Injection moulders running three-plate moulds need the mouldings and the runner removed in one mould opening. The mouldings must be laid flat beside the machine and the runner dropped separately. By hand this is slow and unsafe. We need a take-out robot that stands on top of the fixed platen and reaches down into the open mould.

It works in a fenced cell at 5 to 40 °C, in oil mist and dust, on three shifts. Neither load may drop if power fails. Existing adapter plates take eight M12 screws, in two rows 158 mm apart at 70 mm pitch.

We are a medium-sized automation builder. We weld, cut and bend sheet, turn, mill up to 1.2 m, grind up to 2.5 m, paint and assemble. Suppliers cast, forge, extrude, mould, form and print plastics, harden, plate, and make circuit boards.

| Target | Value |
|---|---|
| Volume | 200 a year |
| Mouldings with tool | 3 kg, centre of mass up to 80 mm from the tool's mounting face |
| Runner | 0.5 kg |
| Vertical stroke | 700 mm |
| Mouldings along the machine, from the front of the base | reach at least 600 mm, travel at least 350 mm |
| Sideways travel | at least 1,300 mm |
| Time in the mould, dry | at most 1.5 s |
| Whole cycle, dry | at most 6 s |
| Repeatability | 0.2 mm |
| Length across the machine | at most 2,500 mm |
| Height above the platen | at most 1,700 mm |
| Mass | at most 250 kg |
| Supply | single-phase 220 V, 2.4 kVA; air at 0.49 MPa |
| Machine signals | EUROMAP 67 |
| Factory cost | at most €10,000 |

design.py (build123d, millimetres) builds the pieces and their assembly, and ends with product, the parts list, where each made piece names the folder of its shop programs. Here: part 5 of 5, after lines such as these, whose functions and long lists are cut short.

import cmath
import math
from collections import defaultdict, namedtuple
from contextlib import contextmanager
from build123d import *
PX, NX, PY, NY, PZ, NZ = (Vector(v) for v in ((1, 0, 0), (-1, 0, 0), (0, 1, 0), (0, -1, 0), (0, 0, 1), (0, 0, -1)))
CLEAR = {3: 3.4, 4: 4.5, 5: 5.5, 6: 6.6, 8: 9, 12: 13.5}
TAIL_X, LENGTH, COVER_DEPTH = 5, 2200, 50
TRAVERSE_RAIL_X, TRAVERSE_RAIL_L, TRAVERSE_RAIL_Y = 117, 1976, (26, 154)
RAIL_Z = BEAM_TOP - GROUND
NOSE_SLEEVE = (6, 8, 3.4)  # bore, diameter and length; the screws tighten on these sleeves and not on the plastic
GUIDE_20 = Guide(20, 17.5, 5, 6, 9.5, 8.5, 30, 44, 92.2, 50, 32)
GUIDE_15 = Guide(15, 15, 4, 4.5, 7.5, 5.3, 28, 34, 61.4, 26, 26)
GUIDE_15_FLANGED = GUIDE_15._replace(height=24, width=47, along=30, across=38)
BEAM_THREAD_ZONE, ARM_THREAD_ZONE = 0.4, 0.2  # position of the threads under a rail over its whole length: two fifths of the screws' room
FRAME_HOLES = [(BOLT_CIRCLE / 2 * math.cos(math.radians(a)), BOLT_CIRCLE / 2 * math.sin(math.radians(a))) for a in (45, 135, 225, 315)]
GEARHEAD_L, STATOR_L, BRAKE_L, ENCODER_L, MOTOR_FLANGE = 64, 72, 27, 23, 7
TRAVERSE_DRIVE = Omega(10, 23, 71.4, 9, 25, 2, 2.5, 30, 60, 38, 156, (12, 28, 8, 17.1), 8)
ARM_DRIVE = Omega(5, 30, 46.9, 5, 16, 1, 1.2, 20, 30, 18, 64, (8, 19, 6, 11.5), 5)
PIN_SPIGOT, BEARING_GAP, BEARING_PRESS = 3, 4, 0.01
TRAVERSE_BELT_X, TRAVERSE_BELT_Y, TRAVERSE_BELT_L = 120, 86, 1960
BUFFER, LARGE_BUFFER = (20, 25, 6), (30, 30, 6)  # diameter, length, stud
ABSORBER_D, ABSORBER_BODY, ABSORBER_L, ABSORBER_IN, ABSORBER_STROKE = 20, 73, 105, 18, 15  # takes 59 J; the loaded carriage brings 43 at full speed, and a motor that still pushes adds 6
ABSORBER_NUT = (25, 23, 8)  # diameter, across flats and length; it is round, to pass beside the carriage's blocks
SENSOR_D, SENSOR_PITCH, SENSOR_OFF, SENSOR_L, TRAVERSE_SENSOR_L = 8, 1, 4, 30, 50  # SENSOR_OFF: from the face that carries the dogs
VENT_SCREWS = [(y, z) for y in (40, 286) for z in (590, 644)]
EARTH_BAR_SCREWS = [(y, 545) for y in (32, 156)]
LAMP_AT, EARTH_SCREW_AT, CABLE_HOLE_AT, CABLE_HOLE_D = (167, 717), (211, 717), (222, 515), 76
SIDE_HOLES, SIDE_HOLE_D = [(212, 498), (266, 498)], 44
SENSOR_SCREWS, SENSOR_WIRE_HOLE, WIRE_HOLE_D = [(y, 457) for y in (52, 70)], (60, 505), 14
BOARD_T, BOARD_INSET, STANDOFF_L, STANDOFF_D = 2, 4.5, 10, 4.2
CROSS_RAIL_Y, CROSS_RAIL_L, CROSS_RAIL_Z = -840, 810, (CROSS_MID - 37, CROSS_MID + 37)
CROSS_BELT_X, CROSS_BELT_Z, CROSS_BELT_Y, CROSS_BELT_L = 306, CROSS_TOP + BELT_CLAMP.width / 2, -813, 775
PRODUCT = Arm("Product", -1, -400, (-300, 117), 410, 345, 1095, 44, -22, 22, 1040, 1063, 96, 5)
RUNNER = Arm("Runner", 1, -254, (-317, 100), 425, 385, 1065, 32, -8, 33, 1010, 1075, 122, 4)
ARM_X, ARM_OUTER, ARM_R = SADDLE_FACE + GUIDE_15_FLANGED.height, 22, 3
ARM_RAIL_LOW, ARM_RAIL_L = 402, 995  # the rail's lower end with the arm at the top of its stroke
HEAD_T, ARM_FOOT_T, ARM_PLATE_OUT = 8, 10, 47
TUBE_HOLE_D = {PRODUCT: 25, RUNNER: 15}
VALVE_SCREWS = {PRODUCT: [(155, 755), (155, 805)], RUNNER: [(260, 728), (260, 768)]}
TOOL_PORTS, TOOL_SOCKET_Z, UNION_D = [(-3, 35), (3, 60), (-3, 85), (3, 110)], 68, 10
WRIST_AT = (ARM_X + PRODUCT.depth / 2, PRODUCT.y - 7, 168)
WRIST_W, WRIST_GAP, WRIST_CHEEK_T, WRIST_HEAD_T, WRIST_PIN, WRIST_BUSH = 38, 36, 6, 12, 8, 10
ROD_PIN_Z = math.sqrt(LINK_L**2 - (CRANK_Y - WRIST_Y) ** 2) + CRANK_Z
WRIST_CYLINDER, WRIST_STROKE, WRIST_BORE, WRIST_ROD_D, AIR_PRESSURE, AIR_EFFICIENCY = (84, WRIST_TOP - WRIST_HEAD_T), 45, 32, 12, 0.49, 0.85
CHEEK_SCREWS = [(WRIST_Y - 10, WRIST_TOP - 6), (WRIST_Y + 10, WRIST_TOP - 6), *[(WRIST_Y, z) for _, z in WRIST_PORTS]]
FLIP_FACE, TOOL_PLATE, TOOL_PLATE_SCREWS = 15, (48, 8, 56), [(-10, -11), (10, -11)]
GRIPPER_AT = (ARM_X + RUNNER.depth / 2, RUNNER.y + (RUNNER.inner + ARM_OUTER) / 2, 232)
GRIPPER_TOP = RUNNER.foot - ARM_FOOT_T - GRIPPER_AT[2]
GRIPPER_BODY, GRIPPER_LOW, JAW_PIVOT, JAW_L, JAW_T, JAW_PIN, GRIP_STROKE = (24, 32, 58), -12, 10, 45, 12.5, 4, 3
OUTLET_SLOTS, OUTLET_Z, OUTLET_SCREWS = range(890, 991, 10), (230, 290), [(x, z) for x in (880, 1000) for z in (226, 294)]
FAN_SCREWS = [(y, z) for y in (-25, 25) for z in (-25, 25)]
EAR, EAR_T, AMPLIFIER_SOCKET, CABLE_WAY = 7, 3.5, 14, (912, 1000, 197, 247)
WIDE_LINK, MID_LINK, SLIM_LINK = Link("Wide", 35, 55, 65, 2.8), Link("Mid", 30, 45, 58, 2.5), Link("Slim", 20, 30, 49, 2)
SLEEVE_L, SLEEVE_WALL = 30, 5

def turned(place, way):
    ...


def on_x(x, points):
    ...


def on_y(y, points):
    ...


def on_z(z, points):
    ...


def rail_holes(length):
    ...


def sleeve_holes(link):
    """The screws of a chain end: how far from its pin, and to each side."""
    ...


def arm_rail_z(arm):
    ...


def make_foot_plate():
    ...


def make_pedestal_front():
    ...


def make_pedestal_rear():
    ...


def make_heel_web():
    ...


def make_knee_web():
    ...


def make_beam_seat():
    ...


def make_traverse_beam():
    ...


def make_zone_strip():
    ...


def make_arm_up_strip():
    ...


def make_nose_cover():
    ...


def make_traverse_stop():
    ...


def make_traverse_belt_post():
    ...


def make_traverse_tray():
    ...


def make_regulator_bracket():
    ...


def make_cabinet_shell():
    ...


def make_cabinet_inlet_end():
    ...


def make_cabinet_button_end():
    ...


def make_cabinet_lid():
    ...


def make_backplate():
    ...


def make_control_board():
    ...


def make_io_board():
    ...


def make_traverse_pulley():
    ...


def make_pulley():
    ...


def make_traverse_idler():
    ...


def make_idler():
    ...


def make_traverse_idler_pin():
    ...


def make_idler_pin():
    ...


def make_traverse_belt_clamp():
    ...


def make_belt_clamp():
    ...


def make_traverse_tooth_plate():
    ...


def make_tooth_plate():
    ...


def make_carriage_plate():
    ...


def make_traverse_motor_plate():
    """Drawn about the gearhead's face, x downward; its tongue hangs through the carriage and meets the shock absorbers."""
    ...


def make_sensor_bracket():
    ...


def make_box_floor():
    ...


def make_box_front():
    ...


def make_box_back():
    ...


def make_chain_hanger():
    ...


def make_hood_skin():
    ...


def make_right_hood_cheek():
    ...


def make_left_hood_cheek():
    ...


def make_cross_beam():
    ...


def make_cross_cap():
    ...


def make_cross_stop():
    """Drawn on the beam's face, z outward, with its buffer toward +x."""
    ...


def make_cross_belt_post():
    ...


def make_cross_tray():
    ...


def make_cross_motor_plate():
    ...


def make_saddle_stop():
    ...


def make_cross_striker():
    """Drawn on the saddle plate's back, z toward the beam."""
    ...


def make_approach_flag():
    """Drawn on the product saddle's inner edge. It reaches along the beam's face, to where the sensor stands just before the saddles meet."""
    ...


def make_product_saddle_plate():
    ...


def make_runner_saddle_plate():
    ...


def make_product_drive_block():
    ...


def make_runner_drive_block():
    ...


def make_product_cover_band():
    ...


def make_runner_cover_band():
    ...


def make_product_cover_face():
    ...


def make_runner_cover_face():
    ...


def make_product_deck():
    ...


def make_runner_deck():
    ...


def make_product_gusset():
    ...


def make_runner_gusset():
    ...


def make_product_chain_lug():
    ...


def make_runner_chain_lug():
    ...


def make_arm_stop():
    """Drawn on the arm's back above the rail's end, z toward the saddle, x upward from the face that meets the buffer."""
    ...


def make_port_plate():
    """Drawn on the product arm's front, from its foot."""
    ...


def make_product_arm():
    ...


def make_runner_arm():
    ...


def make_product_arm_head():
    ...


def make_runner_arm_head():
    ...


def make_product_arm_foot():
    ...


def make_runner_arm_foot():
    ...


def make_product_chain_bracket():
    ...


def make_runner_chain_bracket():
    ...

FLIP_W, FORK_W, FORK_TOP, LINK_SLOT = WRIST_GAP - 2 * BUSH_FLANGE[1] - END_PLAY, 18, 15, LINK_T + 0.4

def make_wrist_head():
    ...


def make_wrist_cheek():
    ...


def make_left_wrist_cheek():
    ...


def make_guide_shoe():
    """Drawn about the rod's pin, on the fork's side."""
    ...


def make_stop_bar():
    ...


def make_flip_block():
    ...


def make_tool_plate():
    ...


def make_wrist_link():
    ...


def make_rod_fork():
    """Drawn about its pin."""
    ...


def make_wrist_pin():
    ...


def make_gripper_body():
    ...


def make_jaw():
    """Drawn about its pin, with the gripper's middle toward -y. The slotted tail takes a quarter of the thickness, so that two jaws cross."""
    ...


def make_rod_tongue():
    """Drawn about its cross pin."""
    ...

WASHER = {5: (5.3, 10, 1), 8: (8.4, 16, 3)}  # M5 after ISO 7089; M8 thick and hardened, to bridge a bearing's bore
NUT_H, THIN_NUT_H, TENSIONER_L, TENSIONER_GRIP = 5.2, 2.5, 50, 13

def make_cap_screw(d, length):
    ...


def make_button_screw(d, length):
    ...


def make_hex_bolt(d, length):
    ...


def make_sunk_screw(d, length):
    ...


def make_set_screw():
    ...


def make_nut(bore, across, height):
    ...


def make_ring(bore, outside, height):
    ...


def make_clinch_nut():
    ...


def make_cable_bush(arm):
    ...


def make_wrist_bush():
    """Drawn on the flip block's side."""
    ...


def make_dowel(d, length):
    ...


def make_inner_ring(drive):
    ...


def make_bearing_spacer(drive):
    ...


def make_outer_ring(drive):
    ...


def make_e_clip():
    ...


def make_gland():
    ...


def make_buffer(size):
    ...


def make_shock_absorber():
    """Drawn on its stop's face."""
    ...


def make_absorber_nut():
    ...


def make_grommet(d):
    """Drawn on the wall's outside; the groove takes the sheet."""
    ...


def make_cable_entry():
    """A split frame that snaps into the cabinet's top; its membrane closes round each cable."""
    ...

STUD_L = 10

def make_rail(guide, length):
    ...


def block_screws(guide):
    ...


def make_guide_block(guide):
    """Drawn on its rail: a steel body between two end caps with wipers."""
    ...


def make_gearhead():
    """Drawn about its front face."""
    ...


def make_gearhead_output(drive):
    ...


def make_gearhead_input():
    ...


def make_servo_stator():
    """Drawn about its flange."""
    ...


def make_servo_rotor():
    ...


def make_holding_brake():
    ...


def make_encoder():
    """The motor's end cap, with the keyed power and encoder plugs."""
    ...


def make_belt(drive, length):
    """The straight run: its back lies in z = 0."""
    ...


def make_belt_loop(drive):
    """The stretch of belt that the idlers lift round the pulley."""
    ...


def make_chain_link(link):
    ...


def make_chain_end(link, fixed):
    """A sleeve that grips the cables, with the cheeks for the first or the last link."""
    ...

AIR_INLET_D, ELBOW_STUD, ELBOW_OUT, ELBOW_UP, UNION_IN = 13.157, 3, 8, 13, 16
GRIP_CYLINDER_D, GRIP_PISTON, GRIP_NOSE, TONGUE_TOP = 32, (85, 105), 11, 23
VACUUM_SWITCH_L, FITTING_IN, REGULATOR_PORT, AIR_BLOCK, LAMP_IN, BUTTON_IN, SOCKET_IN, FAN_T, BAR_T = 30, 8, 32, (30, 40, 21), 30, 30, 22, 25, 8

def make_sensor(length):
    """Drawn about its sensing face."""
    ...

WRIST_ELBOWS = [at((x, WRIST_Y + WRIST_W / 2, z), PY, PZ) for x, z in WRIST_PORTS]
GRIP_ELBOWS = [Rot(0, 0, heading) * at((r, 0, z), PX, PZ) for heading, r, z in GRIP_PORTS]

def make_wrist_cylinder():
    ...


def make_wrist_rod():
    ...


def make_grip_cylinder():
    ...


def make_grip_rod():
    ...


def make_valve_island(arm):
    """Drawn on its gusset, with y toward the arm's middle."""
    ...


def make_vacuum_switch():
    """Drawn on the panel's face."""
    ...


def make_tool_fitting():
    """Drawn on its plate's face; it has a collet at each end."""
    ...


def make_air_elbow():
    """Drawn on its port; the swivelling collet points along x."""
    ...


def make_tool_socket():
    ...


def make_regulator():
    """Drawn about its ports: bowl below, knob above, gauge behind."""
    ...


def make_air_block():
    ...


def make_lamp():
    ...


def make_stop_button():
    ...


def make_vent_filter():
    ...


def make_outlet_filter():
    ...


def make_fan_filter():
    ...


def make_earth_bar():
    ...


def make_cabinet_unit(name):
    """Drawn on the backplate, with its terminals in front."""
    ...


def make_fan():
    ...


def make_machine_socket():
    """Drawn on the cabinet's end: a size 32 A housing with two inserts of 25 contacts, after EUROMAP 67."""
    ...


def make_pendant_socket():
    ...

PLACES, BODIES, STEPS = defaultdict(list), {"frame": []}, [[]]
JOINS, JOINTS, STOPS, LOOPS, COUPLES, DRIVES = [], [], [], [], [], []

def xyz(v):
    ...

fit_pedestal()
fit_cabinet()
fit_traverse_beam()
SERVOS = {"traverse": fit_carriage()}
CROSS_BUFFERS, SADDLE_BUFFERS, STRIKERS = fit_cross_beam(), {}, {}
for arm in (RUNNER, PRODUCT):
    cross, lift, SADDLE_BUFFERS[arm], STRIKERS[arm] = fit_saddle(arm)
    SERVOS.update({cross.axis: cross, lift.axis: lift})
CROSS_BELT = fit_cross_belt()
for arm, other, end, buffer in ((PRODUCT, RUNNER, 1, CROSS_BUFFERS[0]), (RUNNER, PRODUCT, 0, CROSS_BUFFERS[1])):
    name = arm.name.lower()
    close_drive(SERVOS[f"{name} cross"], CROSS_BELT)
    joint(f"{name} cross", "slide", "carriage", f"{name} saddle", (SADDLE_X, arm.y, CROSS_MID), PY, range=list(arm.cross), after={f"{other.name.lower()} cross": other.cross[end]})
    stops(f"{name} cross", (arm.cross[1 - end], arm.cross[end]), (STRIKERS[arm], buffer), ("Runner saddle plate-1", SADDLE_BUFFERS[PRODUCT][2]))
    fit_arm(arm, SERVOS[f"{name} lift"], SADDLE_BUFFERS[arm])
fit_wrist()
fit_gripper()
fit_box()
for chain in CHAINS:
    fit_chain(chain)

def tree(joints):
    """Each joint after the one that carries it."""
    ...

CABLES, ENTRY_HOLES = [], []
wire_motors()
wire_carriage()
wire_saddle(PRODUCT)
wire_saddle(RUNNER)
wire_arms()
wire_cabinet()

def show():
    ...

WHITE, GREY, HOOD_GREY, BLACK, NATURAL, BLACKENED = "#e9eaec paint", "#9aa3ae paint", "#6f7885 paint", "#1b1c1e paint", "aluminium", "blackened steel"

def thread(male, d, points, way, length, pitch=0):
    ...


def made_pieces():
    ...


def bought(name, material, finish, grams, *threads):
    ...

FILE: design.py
def bought_pieces():
    origin, dark, nylon = [(0, 0, 0)], "black plastic", "PA6-GF30"
    ports = lambda elbows: [thread(False, 5, [port.position], turned(port, NZ), 5) for port in elbows]
    wide_guide, cross_guide, arm_guide = "linear guide HGH20HA", "linear guide HGH15CA", "linear guide HGW15CC"
    servo, braked = "AC servo motor 400 W 220 V 1.27 Nm with multi-turn absolute encoder", "AC servo motor 400 W 220 V 1.27 Nm with multi-turn absolute encoder and 24 V brake"
    wide_belt, belt = "open toothed belt 25 T10, steel cords", "open toothed belt 16 T5, aramid cords, 1190 N"
    wrist, grip = f"double-acting air cylinder {WRIST_BORE} x {WRIST_STROKE} with position switch", "double-acting air cylinder 25 x 3 with position switch"
    pieces = {
        "Traverse rail": bought(wide_guide, "steel", BLACKENED, 4370),
        "Traverse block": bought(wide_guide, "steel", "steel", 390, thread(False, 5, on_z(GUIDE_20.height, block_screws(GUIDE_20)), NZ, 7)),
        "Cross rail": bought(cross_guide, "steel", BLACKENED, 1170),
        "Cross block": bought(cross_guide, "steel", "steel", 180, thread(False, 4, on_z(GUIDE_15.height, block_screws(GUIDE_15)), NZ, 6)),
        "Arm rail": bought(arm_guide, "steel", BLACKENED, 1440),
        "Arm block": bought(arm_guide, "steel", "steel", 170),
        "Holding brake": bought(braked, "steel", BLACK, 400),
        "Traverse belt": bought(wide_belt, "TPU", dark, 240),
        "Traverse belt loop": bought(wide_belt, "TPU", dark, 50),
        "Buffer": bought("polyurethane buffer 20 x 25 M6", "TPU", "#d9b23a plastic", 14, thread(True, 6, origin, NZ, STUD_L)),
        "Large buffer": bought("polyurethane buffer 30 x 30 M6", "TPU", "#d9b23a plastic", 32, thread(True, 6, origin, NZ, STUD_L)),
        "Shock absorber": bought("hydraulic shock absorber M20 x 1.5, 15 mm stroke, 59 J", "steel", "nickel", 165, thread(True, ABSORBER_D, [(0, 0, -ABSORBER_IN)], PZ, ABSORBER_BODY, 1.5)),
        "Absorber lock nut": bought("round lock nut M20 x 1.5, 25 x 8, 23 across flats", "steel", "nickel", 10, thread(False, ABSORBER_D, origin, PZ, ABSORBER_NUT[2], 1.5)),
        "Cover sleeve": bought("knurled compression limiter for M5, {:g} x {:g} x {:g}".format(*NOSE_SLEEVE), "brass", "nickel", 0.6),
        "Traverse sensor": bought("inductive sensor M8 x 1, 50 long, 24 V 200 mA", "brass", "nickel", 25, thread(True, SENSOR_D, origin, PZ, TRAVERSE_SENSOR_L, SENSOR_PITCH)),
        "Saddle sensor": bought("inductive sensor M8 x 1, 30 long, 24 V 200 mA", "brass", "nickel", 15, thread(True, SENSOR_D, origin, PZ, SENSOR_L, SENSOR_PITCH)),
        "Wrist cylinder": bought(wrist, "aluminium", "#4a4d52 paint", 190, *[thread(False, 4, on_x(way.X * WRIST_GAP / 2, CHEEK_SCREWS[2:]), -way, 8) for way in (PX, NX)], *ports(WRIST_ELBOWS)),
        "Wrist rod": bought(wrist, "stainless steel", "chrome", 80, thread(True, 8, [(0, 0, ROD_PIN_Z + FORK_TOP)], NZ, 6.5)),
        "Grip cylinder": bought(grip, "aluminium", NATURAL, 140, thread(True, 16, [(0, 0, GRIPPER_BODY[2])], NZ, GRIP_NOSE, 1.5), thread(True, 16, [(0, 0, GRIPPER_TOP)], PZ, ARM_FOOT_T, 1.5), *ports(GRIP_ELBOWS)),
        "Grip rod": bought(grip, "stainless steel", "chrome", 50, thread(True, 5, [(0, 0, TONGUE_TOP)], NZ, 6.5)),
        "Wrist bush": bought("flanged plain bearing bush 8 x 10 x 10", "bronze", "bronze", 3),
        "Air elbow": bought("push-in swivel elbow M5 for 4 mm tube", "brass", dark, 5, thread(True, 5, origin, NZ, ELBOW_STUD)),
        "Product valve island": bought("valve island 24 V: latching wrist valve with flow controls and two latching grip valves behind a check valve, two vacuum ejectors with check valves that suck without current, bus node", "aluminium", dark, 420, thread(False, 4, on_y(0, VALVE_SCREWS[PRODUCT]), PY, 8)),
        "Runner valve island": bought("valve island 24 V: latching gripper valve behind a check valve, and bus node", "aluminium", dark, 140, thread(False, 4, on_y(0, VALVE_SCREWS[RUNNER]), NY, 8)),
        "Vacuum switch": bought("digital vacuum switch 24 V", "ABS", dark, 25),
        "Tool fitting": bought("push-in bulkhead union M10 x 1 for 4 mm tube", "brass", "nickel", 12, thread(True, UNION_D, origin, NZ, UNION_IN - 3, 1)),
        "Union nut": bought("lock nut M10 x 1, 12 across flats", "brass", "nickel", 1.2, thread(False, UNION_D, origin, PZ, 3, 1)),
        "Tool socket": bought("sensor socket M12, 5 pins", "brass", "#b3261e plastic", 16, thread(True, 12, origin, NZ, FITTING_IN, 1)),
        "Fence socket": bought("socket M12, 5 pins, for the fence door's two-channel switch", "brass", "nickel", 16, thread(True, 12, origin, NZ, FITTING_IN, 1)),
        "Lock nut M12": bought("lock nut M12 x 1", "brass", "nickel", 1.4, thread(False, 12, origin, PZ, 3, 1)),
        "Filter regulator": bought("air filter regulator G1/4, 0.8 MPa, with gauge and pressure switch", "aluminium", dark, 480, thread(True, 30, [(0, 0, 25)], PZ, 11, 1.5),
                                   thread(False, AIR_INLET_D, [(-REGULATOR_PORT, 0, 0)], PX, 10, 1.337)),
        "Regulator nut": bought("panel nut M30 x 1.5", "PA6", dark, 6, thread(False, 30, origin, PZ, 6, 1.5)),
        "Air block": bought("air distributor block, one 8 mm and two 6 mm push-in ports", "aluminium", NATURAL, 55),
        "Lamp": bought("signal lamp 22 mm, 24 V 0.5 W", "PC", "#e8932b plastic", 20, thread(True, 22, origin, NZ, LAMP_IN, 1.5)),
        "Lamp nut": bought("panel nut M22 x 1.5", "PA6", dark, 3, thread(False, 22, origin, PZ, 5, 1.5)),
        "Stop button": bought("emergency stop button 16 mm, four break contacts, 24 V 3 A", "PC", "#c0281e plastic", 25, thread(True, 16, origin, NZ, BUTTON_IN, 1.5)),
        "Lock nut M16": bought("lock nut M16 x 1.5", "brass", "nickel", 5, thread(False, 16, origin, PZ, 4, 1.5)),
        "Vent filter": bought("filter mat in a frame, 260 x 68", "PA6", "#55585c plastic", 45, thread(False, 4, on_x(0, VENT_SCREWS), NX, BAR_T)),
        "Outlet filter": bought("filter mat in a frame, 134 x 82", "PA6", "#55585c plastic", 30, thread(False, 4, on_y(0, OUTLET_SCREWS), NY, BAR_T)),
        "Fan filter": bought("fan guard 60 with filter mat", "PA6", dark, 12),
        "Earth bar": bought("earth bar 8 x 10", "brass", "brass", 90, thread(False, 4, on_x(0, EARTH_BAR_SCREWS), NX, BAR_T)),
        "Earth lug": bought("earth terminal M4", "brass", "brass", 2),
        "Large grommet": bought("cable grommet 76", "rubber", "black rubber", 14),
        "Grommet": bought("cable grommet 44", "rubber", "black rubber", 8),
        "Small grommet": bought("cable grommet 14", "rubber", "black rubber", 1),
        "Cable entry": bought("split cable entry grommet 88 x 50 with sealing membrane, IP54", "rubber", "black rubber", 14),
        "Exit bush": bought(f"cable bush for a {TUBE_HOLE_D[RUNNER]} mm hole", "PA6", dark, 1),
        "Servo amplifier": bought("compact servo amplifier 126 x 90 x 53, 220 V 400 W, 2.8 A rated, 8.4 A peak, with brake output, encoder battery and two-channel safe torque off", "ABS", "#33363a plastic", 700),
        "Safety relay": bought("configurable safety relay 24 V 4 W, PL e: ten inputs, two test outputs, three delayed safe outputs", "PA6", "#d9b23a plastic", 350),
        "Breaker": bought("main switch and circuit breaker with door knob, two poles, 230 V 16 A", "PA6", "#d5d6d2 plastic", 220),
        "Contactor": bought("safety contactor 230 V 18 A with mirror contact, coil 24 V 3 W", "PA6", "#8c9094 plastic", 380),
        "Line filter": bought("line filter 230 V 16 A", "steel", "zinc steel", 280),
        "Braking resistor": bought("braking resistor 50 ohm 60 W with thermal cut-out", "aluminium", NATURAL, 90),
        "Power supply": bought("power supply 230 V to 24 V 6.5 A, fused", "aluminium", NATURAL, 480),
        "Fan": bought("fan 60 x 25, 24 V 2 W", "PBT-GF30", dark, 60, thread(False, 4, on_x(0, FAN_SCREWS), PX, 10)),
        "Machine socket": bought("EUROMAP 67 socket, size 32 A, 50 contacts", "aluminium", "#8c9094 paint", 290),
        "Pendant socket": bought("pendant socket, 17 pins", "aluminium", "nickel", 35),
        "Clinch nut": {"bought": "CLINCH M4"},
        "Earth nut": {"bought": "ISO4032 M4"},
        "Mains gland": {"bought": "GLAND M16"},
        "Standoff": {"bought": f"STANDOFF M3x{STANDOFF_L}"},
        "Set screw": {"bought": "ISO4026 M4x6"},
        "Tension bolt": {"bought": f"ISO4017 M6x{TENSIONER_L}"},
        "Tension nut": {"bought": "ISO4032 M6"},
        "Sensor nut": {"bought": f"ISO4035 M{SENSOR_D}x{SENSOR_PITCH}"},
        "Stop nut": {"bought": "ISO4035 M5"},
        "Wrist clip": {"bought": "DIN6799 6"},
    }
    for name, grams in (("Cross", 28), ("Product", 40), ("Runner", 39)):
        pieces.update({f"{name} belt": bought(belt, "TPU", dark, grams), f"{name} belt loop": bought(belt, "TPU", dark, 7)})
    pieces.update({f"{arm.name} cable bush": bought(f"cable bush for a {d} mm hole", "PA6", dark, 1) for arm, d in TUBE_HOLE_D.items()})
    for prefix, motor in (("", servo), ("Lift ", braked)):
        for part, finish, grams in (("servo motor", BLACK, 850), ("servo rotor", "steel", 330), ("encoder", dark, 120)):
            pieces[(prefix + part).capitalize()] = bought(motor, "steel", finish, grams)
    for prefix, drive, bearing in (("Traverse ", TRAVERSE_DRIVE, 6001), ("", ARM_DRIVE, 698)):
        gearbox = f"planetary gearbox, 60 mm frame, {drive.ratio}:1"
        pieces[f"{prefix}gearhead".capitalize()] = bought(gearbox, "steel", NATURAL, 620, thread(False, 5, on_z(0, FRAME_HOLES), NZ, 11), thread(False, 4, on_z(-GEARHEAD_L, FRAME_HOLES), PZ, 11))
        pieces.update({f"{prefix}gearhead {part}".capitalize(): bought(gearbox, "steel", "steel", grams) for part, grams in (("output", 300), ("input", 180))})
        pieces.update({f"{prefix}{part} ring".capitalize(): {"bought": f"BEARING {bearing}"} for part in ("inner", "outer")})
        pieces[f"{prefix}bearing spacer".capitalize()] = bought(f"spacer sleeve {drive.bearing[0]} x {math.floor(drive.bearing[3])} x {BEARING_GAP}", "steel", "steel", 3.5 if prefix else 0.9)
    for link, grams in ((WIDE_LINK, 42), (MID_LINK, 28), (SLIM_LINK, 11)):
        chain, r = f"drag chain {link.height} x {link.width}", link.height / 2 + 1
        inserts = [thread(False, 4, on_z(way.Z * r, sleeve_holes(link)), -way, SLEEVE_WALL) for way in (PZ, NZ)]
        pieces[f"{link.name} chain link"] = bought(chain, nylon, dark, grams)
        pieces.update({f"{link.name} chain {end} end": bought(f"end bracket for {chain}, with {end}s", nylon, dark, grams, *inserts) for end in ("pin", "eye")})
    standards = {"Screw": "ISO4762", "Button screw": "ISO7380", "Sunk screw": "ISO10642", "Bolt": "ISO4017", "Washer": "ISO7089", "Dowel": "ISO2338"}
    pieces.update({name: {"bought": f"{standards[kind]} {size}"} for name in PLACES for kind, _, size in [name.rpartition(" ")] if kind in standards})
    for name in PLACES:
        if name.startswith("Button screw") or name in ("Screw M5x12", "Screw M12x25"):
            pieces[name]["bought"] += " with nylon patch"
    pieces["Washer M8"] = bought("hardened washer 8.4 x 16 x 3", "steel", BLACKENED, 3.4)
    return pieces


def tolerances():
    """What is held closer than ISO 2768-m: the long rows of rail screws."""
    row = lambda points, d, zone: {"features": [{"at": xyz(p), "d": d, "position": zone} for p in points]}
    held = {"Traverse beam": row([(TRAVERSE_RAIL_X + s, y, RAIL_Z - 3) for y in TRAVERSE_RAIL_Y for s in rail_holes(TRAVERSE_RAIL_L)], GUIDE_20.screw, BEAM_THREAD_ZONE)}
    for arm in (PRODUCT, RUNNER):
        held[f"{arm.name} arm"] = row([(ARM_X + 3, 0, arm_rail_z(arm) + s) for s in rail_holes(ARM_RAIL_L)], GUIDE_15.screw, ARM_THREAD_ZONE)
    return held


def placed(name, piece):
    return [spot * piece for spot in PLACES[name]]


if __name__ == "__main__":
    assembly = Compound(children=[
        *placed("Foot plate", make_foot_plate()),  # Foot plate
        *placed("Pedestal front", make_pedestal_front()),  # Pedestal front
        *placed("Heel web", make_heel_web()),  # Heel web
        *placed("Knee web", make_knee_web()),  # Knee web
        *placed("Beam seat", make_beam_seat()),  # Beam seat
        *placed("Pedestal rear", make_pedestal_rear()),  # Pedestal rear
        *placed("Cabinet shell", make_cabinet_shell()),  # Cabinet shell
        *placed("Cabinet inlet end", make_cabinet_inlet_end()),  # Cabinet inlet end
        *placed("Cabinet button end", make_cabinet_button_end()),  # Cabinet button end
        *placed("Clinch nut", make_clinch_nut()),  # Clinch nut
        *placed("Cable entry", make_cable_entry()),  # Cable entry
        *placed("Fan", make_fan()),  # Fan
        *placed("Fan filter", make_fan_filter()),  # Fan filter
        *placed("Machine socket", make_machine_socket()),  # Machine socket
        *placed("Pendant socket", make_pendant_socket()),  # Pendant socket
        *placed("Mains gland", make_gland()),  # Mains gland
        *placed("Lock nut M16", make_nut(16, 20, 4)),  # Lock nut M16
        *placed("Fence socket", make_tool_socket()),  # Fence socket
        *placed("Lock nut M12", make_nut(12, 14, 3)),  # Lock nut M12
        *placed("Backplate", make_backplate()),  # Backplate
        *placed("Standoff", make_ring(3, STANDOFF_D, STANDOFF_L)),  # Standoff
        *placed("Control board", make_control_board()),  # Control board
        *placed("Servo amplifier", make_cabinet_unit("Servo amplifier")),  # Servo amplifier
        *placed("Safety relay", make_cabinet_unit("Safety relay")),  # Safety relay
        *placed("Breaker", make_cabinet_unit("Breaker")),  # Breaker
        *placed("Contactor", make_cabinet_unit("Contactor")),  # Contactor
        *placed("Line filter", make_cabinet_unit("Line filter")),  # Line filter
        *placed("Braking resistor", make_cabinet_unit("Braking resistor")),  # Braking resistor
        *placed("Power supply", make_cabinet_unit("Power supply")),  # Power supply
        *placed("Earth lug", make_ring(CLEAR[4], 12, EAR_T)),  # Earth lug
        *placed("Stop button", make_stop_button()),  # Stop button
        *placed("Cabinet lid", make_cabinet_lid()),  # Cabinet lid
        *placed("Outlet filter", make_outlet_filter()),  # Outlet filter
        *placed("Earth nut", make_nut(4, 7, 3.2)),  # Earth nut
        *placed("Traverse beam", make_traverse_beam()),  # Traverse beam
        *placed("Traverse rail", make_rail(GUIDE_20, TRAVERSE_RAIL_L)),  # Traverse rail
        *placed("Traverse block", make_guide_block(GUIDE_20)),  # Traverse block
        *placed("Traverse tray", make_traverse_tray()),  # Traverse tray
        *placed("Wide chain pin end", make_chain_end(WIDE_LINK, True)),  # Wide chain pin end
        *placed("Regulator bracket", make_regulator_bracket()),  # Regulator bracket
        *placed("Filter regulator", make_regulator()),  # Filter regulator
        *placed("Regulator nut", make_nut(30, 36, 6)),  # Regulator nut
        *placed("Zone strip", make_zone_strip()),  # Zone strip
        *placed("Carriage plate", make_carriage_plate()),  # Carriage plate
        *placed("Traverse motor plate", make_traverse_motor_plate()),  # Traverse motor plate
        *placed("Traverse idler pin", make_traverse_idler_pin()),  # Traverse idler pin
        *placed("Traverse idler", make_traverse_idler()),  # Traverse idler
        *placed("Traverse outer ring", make_outer_ring(TRAVERSE_DRIVE)),  # Traverse outer ring
        *placed("Traverse inner ring", make_inner_ring(TRAVERSE_DRIVE)),  # Traverse inner ring
        *placed("Traverse bearing spacer", make_bearing_spacer(TRAVERSE_DRIVE)),  # Traverse bearing spacer
        *placed("Traverse gearhead", make_gearhead()),  # Traverse gearhead
        *placed("Traverse gearhead output", make_gearhead_output(TRAVERSE_DRIVE)),  # Traverse gearhead output
        *placed("Traverse gearhead input", make_gearhead_input()),  # Traverse gearhead input
        *placed("Servo motor", make_servo_stator()),  # Servo motor
        *placed("Servo rotor", make_servo_rotor()),  # Servo rotor
        *placed("Encoder", make_encoder()),  # Encoder
        *placed("Traverse pulley", make_traverse_pulley()),  # Traverse pulley
        *placed("Set screw", make_set_screw()),  # Set screw
        *placed("Sensor bracket", make_sensor_bracket()),  # Sensor bracket
        *placed("Traverse sensor", make_sensor(TRAVERSE_SENSOR_L)),  # Traverse sensor
        *placed("Sensor nut", make_nut(8, 13, 4)),  # Sensor nut
        *placed("Traverse stop", make_traverse_stop()),  # Traverse stop
        *placed("Shock absorber", make_shock_absorber()),  # Shock absorber
        *placed("Absorber lock nut", make_absorber_nut()),  # Absorber lock nut
        *placed("Buffer", make_buffer(BUFFER)),  # Buffer
        *placed("Traverse tooth plate", make_traverse_tooth_plate()),  # Traverse tooth plate
        *placed("Traverse belt", make_belt(TRAVERSE_DRIVE, TRAVERSE_BELT_L)),  # Traverse belt
        *placed("Traverse belt clamp", make_traverse_belt_clamp()),  # Traverse belt clamp
        *placed("Traverse belt loop", make_belt_loop(TRAVERSE_DRIVE)),  # Traverse belt loop
        *placed("Traverse belt post", make_traverse_belt_post()),  # Traverse belt post
        *placed("Nose cover", make_nose_cover()),  # Nose cover
        *placed("Cover sleeve", make_ring(*NOSE_SLEEVE)),  # Cover sleeve
        *placed("Cross beam", make_cross_beam()),  # Cross beam
        *placed("Cross rail", make_rail(GUIDE_15, CROSS_RAIL_L)),  # Cross rail
        *placed("Cross block", make_guide_block(GUIDE_15)),  # Cross block
        *placed("Cross stop", make_cross_stop()),  # Cross stop
        *placed("Large buffer", make_buffer(LARGE_BUFFER)),  # Large buffer
        *placed("Cross tray", make_cross_tray()),  # Cross tray
        *placed("Mid chain pin end", make_chain_end(MID_LINK, True)),  # Mid chain pin end
        *placed("Cross cap", make_cross_cap()),  # Cross cap
        *placed("Runner saddle plate", make_runner_saddle_plate()),  # Runner saddle plate
        *placed("Cross motor plate", make_cross_motor_plate()),  # Cross motor plate
        *placed("Idler pin", make_idler_pin()),  # Idler pin
        *placed("Idler", make_idler()),  # Idler
        *placed("Outer ring", make_outer_ring(ARM_DRIVE)),  # Outer ring
        *placed("Inner ring", make_inner_ring(ARM_DRIVE)),  # Inner ring
        *placed("Bearing spacer", make_bearing_spacer(ARM_DRIVE)),  # Bearing spacer
        *placed("Gearhead", make_gearhead()),  # Gearhead
        *placed("Gearhead output", make_gearhead_output(ARM_DRIVE)),  # Gearhead output
        *placed("Gearhead input", make_gearhead_input()),  # Gearhead input
        *placed("Pulley", make_pulley()),  # Pulley
        *placed("Cross striker", make_cross_striker()),  # Cross striker
        *placed("Saddle sensor", make_sensor(SENSOR_L)),  # Saddle sensor
        *placed("Arm block", make_guide_block(GUIDE_15_FLANGED)),  # Arm block
        *placed("Runner drive block", make_runner_drive_block()),  # Runner drive block
        *placed("Lift servo motor", make_servo_stator()),  # Lift servo motor
        *placed("Lift servo rotor", make_servo_rotor()),  # Lift servo rotor
        *placed("Lift encoder", make_encoder()),  # Lift encoder
        *placed("Holding brake", make_holding_brake()),  # Holding brake
        *placed("Runner deck", make_runner_deck()),  # Runner deck
        *placed("Runner gusset", make_runner_gusset()),  # Runner gusset
        *placed("Runner chain lug", make_runner_chain_lug()),  # Runner chain lug
        *placed("Mid chain eye end", make_chain_end(MID_LINK, False)),  # Mid chain eye end
        *placed("Slim chain pin end", make_chain_end(SLIM_LINK, True)),  # Slim chain pin end
        *placed("Runner valve island", make_valve_island(RUNNER)),  # Runner valve island
        *placed("Product saddle plate", make_product_saddle_plate()),  # Product saddle plate
        *placed("Saddle stop", make_saddle_stop()),  # Saddle stop
        *placed("Approach flag", make_approach_flag()),  # Approach flag
        *placed("Product drive block", make_product_drive_block()),  # Product drive block
        *placed("Product deck", make_product_deck()),  # Product deck
        *placed("Product gusset", make_product_gusset()),  # Product gusset
        *placed("Product chain lug", make_product_chain_lug()),  # Product chain lug
        *placed("Product valve island", make_valve_island(PRODUCT)),  # Product valve island
        *placed("Vacuum switch", make_vacuum_switch()),  # Vacuum switch
        *placed("Tooth plate", make_tooth_plate()),  # Tooth plate
        *placed("Cross belt", make_belt(ARM_DRIVE, CROSS_BELT_L)),  # Cross belt
        *placed("Belt clamp", make_belt_clamp()),  # Belt clamp
        *placed("Cross belt post", make_cross_belt_post()),  # Cross belt post
        *placed("Cross belt loop", make_belt_loop(ARM_DRIVE)),  # Cross belt loop
        *placed("Product arm", make_product_arm()),  # Product arm
        *placed("Product cable bush", make_cable_bush(PRODUCT)),  # Product cable bush
        *placed("Exit bush", make_cable_bush(RUNNER)),  # Exit bush
        *placed("Arm rail", make_rail(GUIDE_15, ARM_RAIL_L)),  # Arm rail
        *placed("Arm stop", make_arm_stop()),  # Arm stop
        *placed("Arm up strip", make_arm_up_strip()),  # Arm up strip
        *placed("Product arm head", make_product_arm_head()),  # Product arm head
        *placed("Product chain bracket", make_product_chain_bracket()),  # Product chain bracket
        *placed("Tool fitting", make_tool_fitting()),  # Tool fitting
        *placed("Tool socket", make_tool_socket()),  # Tool socket
        *placed("Port plate", make_port_plate()),  # Port plate
        *placed("Union nut", make_nut(UNION_D, 12, 3)),  # Union nut
        *placed("Product arm foot", make_product_arm_foot()),  # Product arm foot
        *placed("Product belt", make_belt(ARM_DRIVE, PRODUCT.belt_l)),  # Product belt
        *placed("Product belt loop", make_belt_loop(ARM_DRIVE)),  # Product belt loop
        *placed("Tension bolt", make_hex_bolt(6, TENSIONER_L)),  # Tension bolt
        *placed("Tension nut", make_nut(6, 10, NUT_H)),  # Tension nut
        *placed("Product cover band", make_product_cover_band()),  # Product cover band
        *placed("Product cover face", make_product_cover_face()),  # Product cover face
        *placed("Runner arm", make_runner_arm()),  # Runner arm
        *placed("Runner cable bush", make_cable_bush(RUNNER)),  # Runner cable bush
        *placed("Runner arm head", make_runner_arm_head()),  # Runner arm head
        *placed("Runner chain bracket", make_runner_chain_bracket()),  # Runner chain bracket
        *placed("Slim chain eye end", make_chain_end(SLIM_LINK, False)),  # Slim chain eye end
        *placed("Runner arm foot", make_runner_arm_foot()),  # Runner arm foot
        *placed("Runner belt", make_belt(ARM_DRIVE, RUNNER.belt_l)),  # Runner belt
        *placed("Runner belt loop", make_belt_loop(ARM_DRIVE)),  # Runner belt loop
        *placed("Runner cover band", make_runner_cover_band()),  # Runner cover band
        *placed("Runner cover face", make_runner_cover_face()),  # Runner cover face
        *placed("Wrist head", make_wrist_head()),  # Wrist head
        *placed("Wrist cylinder", make_wrist_cylinder()),  # Wrist cylinder
        *placed("Wrist rod", make_wrist_rod()),  # Wrist rod
        *placed("Air elbow", make_air_elbow()),  # Air elbow
        *placed("Rod fork", make_rod_fork()),  # Rod fork
        *placed("Wrist link", make_wrist_link()),  # Wrist link
        *placed("Guide shoe", make_guide_shoe()),  # Guide shoe
        *placed("Flip block", make_flip_block()),  # Flip block
        *placed("Wrist bush", make_wrist_bush()),  # Wrist bush
        *placed("Tool plate", make_tool_plate()),  # Tool plate
        *placed("Wrist cheek", make_wrist_cheek()),  # Wrist cheek
        *placed("Stop bar", make_stop_bar()),  # Stop bar
        *placed("Stop nut", make_nut(5, 8, THIN_NUT_H)),  # Stop nut
        *placed("Left wrist cheek", make_left_wrist_cheek()),  # Left wrist cheek
        *placed("Wrist pin", make_wrist_pin()),  # Wrist pin
        *placed("Wrist clip", make_e_clip()),  # Wrist clip
        *placed("Gripper body", make_gripper_body()),  # Gripper body
        *placed("Rod tongue", make_rod_tongue()),  # Rod tongue
        *placed("Grip cylinder", make_grip_cylinder()),  # Grip cylinder
        *placed("Grip rod", make_grip_rod()),  # Grip rod
        *placed("Jaw", make_jaw()),  # Jaw
        *placed("Box floor", make_box_floor()),  # Box floor
        *placed("Air block", make_air_block()),  # Air block
        *placed("Box front", make_box_front()),  # Box front
        *placed("Box back", make_box_back()),  # Box back
        *placed("IO board", make_io_board()),  # IO board
        *placed("Vent filter", make_vent_filter()),  # Vent filter
        *placed("Earth bar", make_earth_bar()),  # Earth bar
        *placed("Lamp", make_lamp()),  # Lamp
        *placed("Lamp nut", make_nut(22, 27, 5)),  # Lamp nut
        *placed("Large grommet", make_grommet(CABLE_HOLE_D)),  # Large grommet
        *placed("Small grommet", make_grommet(WIRE_HOLE_D)),  # Small grommet
        *placed("Grommet", make_grommet(SIDE_HOLE_D)),  # Grommet
        *placed("Chain hanger", make_chain_hanger()),  # Chain hanger
        *placed("Wide chain eye end", make_chain_end(WIDE_LINK, False)),  # Wide chain eye end
        *placed("Hood skin", make_hood_skin()),  # Hood skin
        *placed("Right hood cheek", make_right_hood_cheek()),  # Right hood cheek
        *placed("Left hood cheek", make_left_hood_cheek()),  # Left hood cheek
        *placed("Wide chain link", make_chain_link(WIDE_LINK)),  # Wide chain link
        *placed("Mid chain link", make_chain_link(MID_LINK)),  # Mid chain link
        *placed("Slim chain link", make_chain_link(SLIM_LINK)),  # Slim chain link
        *placed("Bolt M5x10", make_hex_bolt(5, 10)),  # Bolt M5x10
        *placed("Bolt M5x12", make_hex_bolt(5, 12)),  # Bolt M5x12
        *placed("Button screw M3x6", make_button_screw(3, 6)),  # Button screw M3x6
        *placed("Button screw M4x6", make_button_screw(4, 6)),  # Button screw M4x6
        *placed("Button screw M4x8", make_button_screw(4, 8)),  # Button screw M4x8
        *placed("Button screw M4x10", make_button_screw(4, 10)),  # Button screw M4x10
        *placed("Button screw M4x12", make_button_screw(4, 12)),  # Button screw M4x12
        *placed("Button screw M4x16", make_button_screw(4, 16)),  # Button screw M4x16
        *placed("Button screw M5x8", make_button_screw(5, 8)),  # Button screw M5x8
        *placed("Button screw M5x10", make_button_screw(5, 10)),  # Button screw M5x10
        *placed("Button screw M5x40", make_button_screw(5, 40)),  # Button screw M5x40
        *placed("Dowel 4x12", make_dowel(4, 12)),  # Dowel 4x12
        *placed("Dowel 4x24", make_dowel(4, 24)),  # Dowel 4x24
        *placed("Dowel 5x12", make_dowel(5, 12)),  # Dowel 5x12
        *placed("Dowel 6x30", make_dowel(6, 30)),  # Dowel 6x30
        *placed("Dowel 6x40", make_dowel(6, 40)),  # Dowel 6x40
        *placed("Dowel 8x16", make_dowel(8, 16)),  # Dowel 8x16
        *placed("Screw M3x16", make_cap_screw(3, 16)),  # Screw M3x16
        *placed("Screw M4x12", make_cap_screw(4, 12)),  # Screw M4x12
        *placed("Screw M4x16", make_cap_screw(4, 16)),  # Screw M4x16
        *placed("Screw M4x20", make_cap_screw(4, 20)),  # Screw M4x20
        *placed("Screw M4x25", make_cap_screw(4, 25)),  # Screw M4x25
        *placed("Screw M5x12", make_cap_screw(5, 12)),  # Screw M5x12
        *placed("Screw M5x16", make_cap_screw(5, 16)),  # Screw M5x16
        *placed("Screw M5x20", make_cap_screw(5, 20)),  # Screw M5x20
        *placed("Screw M5x35", make_cap_screw(5, 35)),  # Screw M5x35
        *placed("Screw M5x50", make_cap_screw(5, 50)),  # Screw M5x50
        *placed("Screw M6x20", make_cap_screw(6, 20)),  # Screw M6x20
        *placed("Screw M6x25", make_cap_screw(6, 25)),  # Screw M6x25
        *placed("Screw M6x30", make_cap_screw(6, 30)),  # Screw M6x30
        *placed("Screw M6x35", make_cap_screw(6, 35)),  # Screw M6x35
        *placed("Screw M8x16", make_cap_screw(8, 16)),  # Screw M8x16
        *placed("Screw M8x25", make_cap_screw(8, 25)),  # Screw M8x25
        *placed("Screw M8x30", make_cap_screw(8, 30)),  # Screw M8x30
        *placed("Screw M8x35", make_cap_screw(8, 35)),  # Screw M8x35
        *placed("Screw M8x45", make_cap_screw(8, 45)),  # Screw M8x45
        *placed("Screw M12x25", make_cap_screw(12, 25)),  # Screw M12x25
        *placed("Sunk screw M3x8", make_sunk_screw(3, 8)),  # Sunk screw M3x8
        *placed("Washer M5", make_ring(*WASHER[5])),  # Washer M5
        *placed("Washer M8", make_ring(*WASHER[8])),  # Washer M8
    ])

    product = {
        "name": "Five-servo traverse take-out robot",
        "yearly": 200,
        "pieces": {**made_pieces(), **bought_pieces()},
        "bodies": BODIES,
        "joins": JOINS,
        "joints": tree(JOINTS),
        "stops": STOPS,
        "loops": LOOPS,
        "couples": COUPLES,
        "drives": DRIVES,
        "tools": [
            {"on": "Tool plate-1", "at": xyz(Vector(WRIST_AT) + NY * (FLIP_FACE + TOOL_PLATE[1])), "payload_kg": 3},
            {"on": "Gripper body-1", "at": xyz(Vector(GRIPPER_AT) + NZ * (JAW_L - 12)), "payload_kg": 0.5},  # a runner's weight, estimated
        ],
        # Rail 1: mains 220 V, 11 A (2.4 kVA), in 1.5 mm2 cores: gland, 16 A breaker, line filter, then the 18 A safety contactor and on to five amplifiers (2.8 A rated, 8.4 A peak each).
        #   The power supply branches off before the contactor. The braking resistor hangs on the amplifiers' common DC link, whose bridging bars aren't drawn
        # Earth: gland, lug on the backplate, which carries the amplifiers; from there one wire to the lid and one to the earth bar in the box. Each motor has an earth core in its power cable.
        # Rail 2: 24 V, 6.5 A from the power supply to the control board. A 5 A fuse feeds amplifier logic and brakes (3.1 A); a 2 A fuse (1.4 A drawn) the fan, safety relay, contactor coil, pendant,
        #   and through the bus cable the IO board (1 A fuse) and both valve islands. All black and grey cables have two cores or more.
        # Motors: each has an amplifier of its own, a 7 mm power cable (4 x 0.75 mm2) and a 6 mm encoder cable; both lift brakes (24 V, 0.3 A) have two more cores in the power cable,
        #   switched by their amplifier's brake output. All run through the traverse chain; the four arm motors' also through their cross chain. The chains' end sleeves grip them.
        # Stop chain, two channels: the cabinet's button, the pendant's button and the moulding machine's emergency stop (EUROMAP 67 ZA1, ZA2) in series. Guard chain, two channels: the machine's gates
        #   (ZA3, ZA4) and the fence door. Both end at the safety relay, as do the pendant's enabling switch, teach key and restart button, and the contactor's mirror contact.
        #   When a chain opens, the servos brake their axes; 0.3 s later the relay drops both channels of safe torque off and the contactor, and the lift brakes fall in (stop category 1).
        #   Two more contacts of each stop button lie in the machine's own stop loops (A1, A2).
        # Moulding machine: mould open, mould closed, ejected and automatic come in; enable mould closure (A6) and eject (B4) go out on dry contacts.
        #   Mould area free (A3) passes two contacts in series: the controller's, whose coil drops with the drives, and one that the sensors work by wire alone: both arms up, or the carriage beside the machine.
        # Sensors: air-pressure switch on the control board; traverse limit sensor, zone sensor and lamp on the IO board; cross and lift limit sensors, arm-up sensor, approach sensor, vacuum switches,
        #   cylinder switches and tool socket on their saddle's valve island, which passes the arm-up sensor's output on in a core of its own. Soft limits on the absolute encoders brake each axis ahead of its dogs.
        # Air, 0.49 MPa: regulator, traverse chain, air block, a tube to each valve island, then 4 mm tubes through the arm chains to the tool's bulkhead unions and the elbows on both cylinders.
        "cables": CABLES,
        "order": STEPS[0],
        "show": show(),
        "tolerances": tolerances(),
        "stands": False,
        "mounted": ["Foot plate-1"],  # bolted to the platen; the cell's fence keeps others away from the belts, but people teach and service inside it: covers where the belts run onto idlers and pulleys are still missing, and hold up release
        "edge": [0, -1, 0],
        "spec": {"grams": 220000, "size": [LENGTH, None, None], "volts": 220, "watts": 2400},
    }
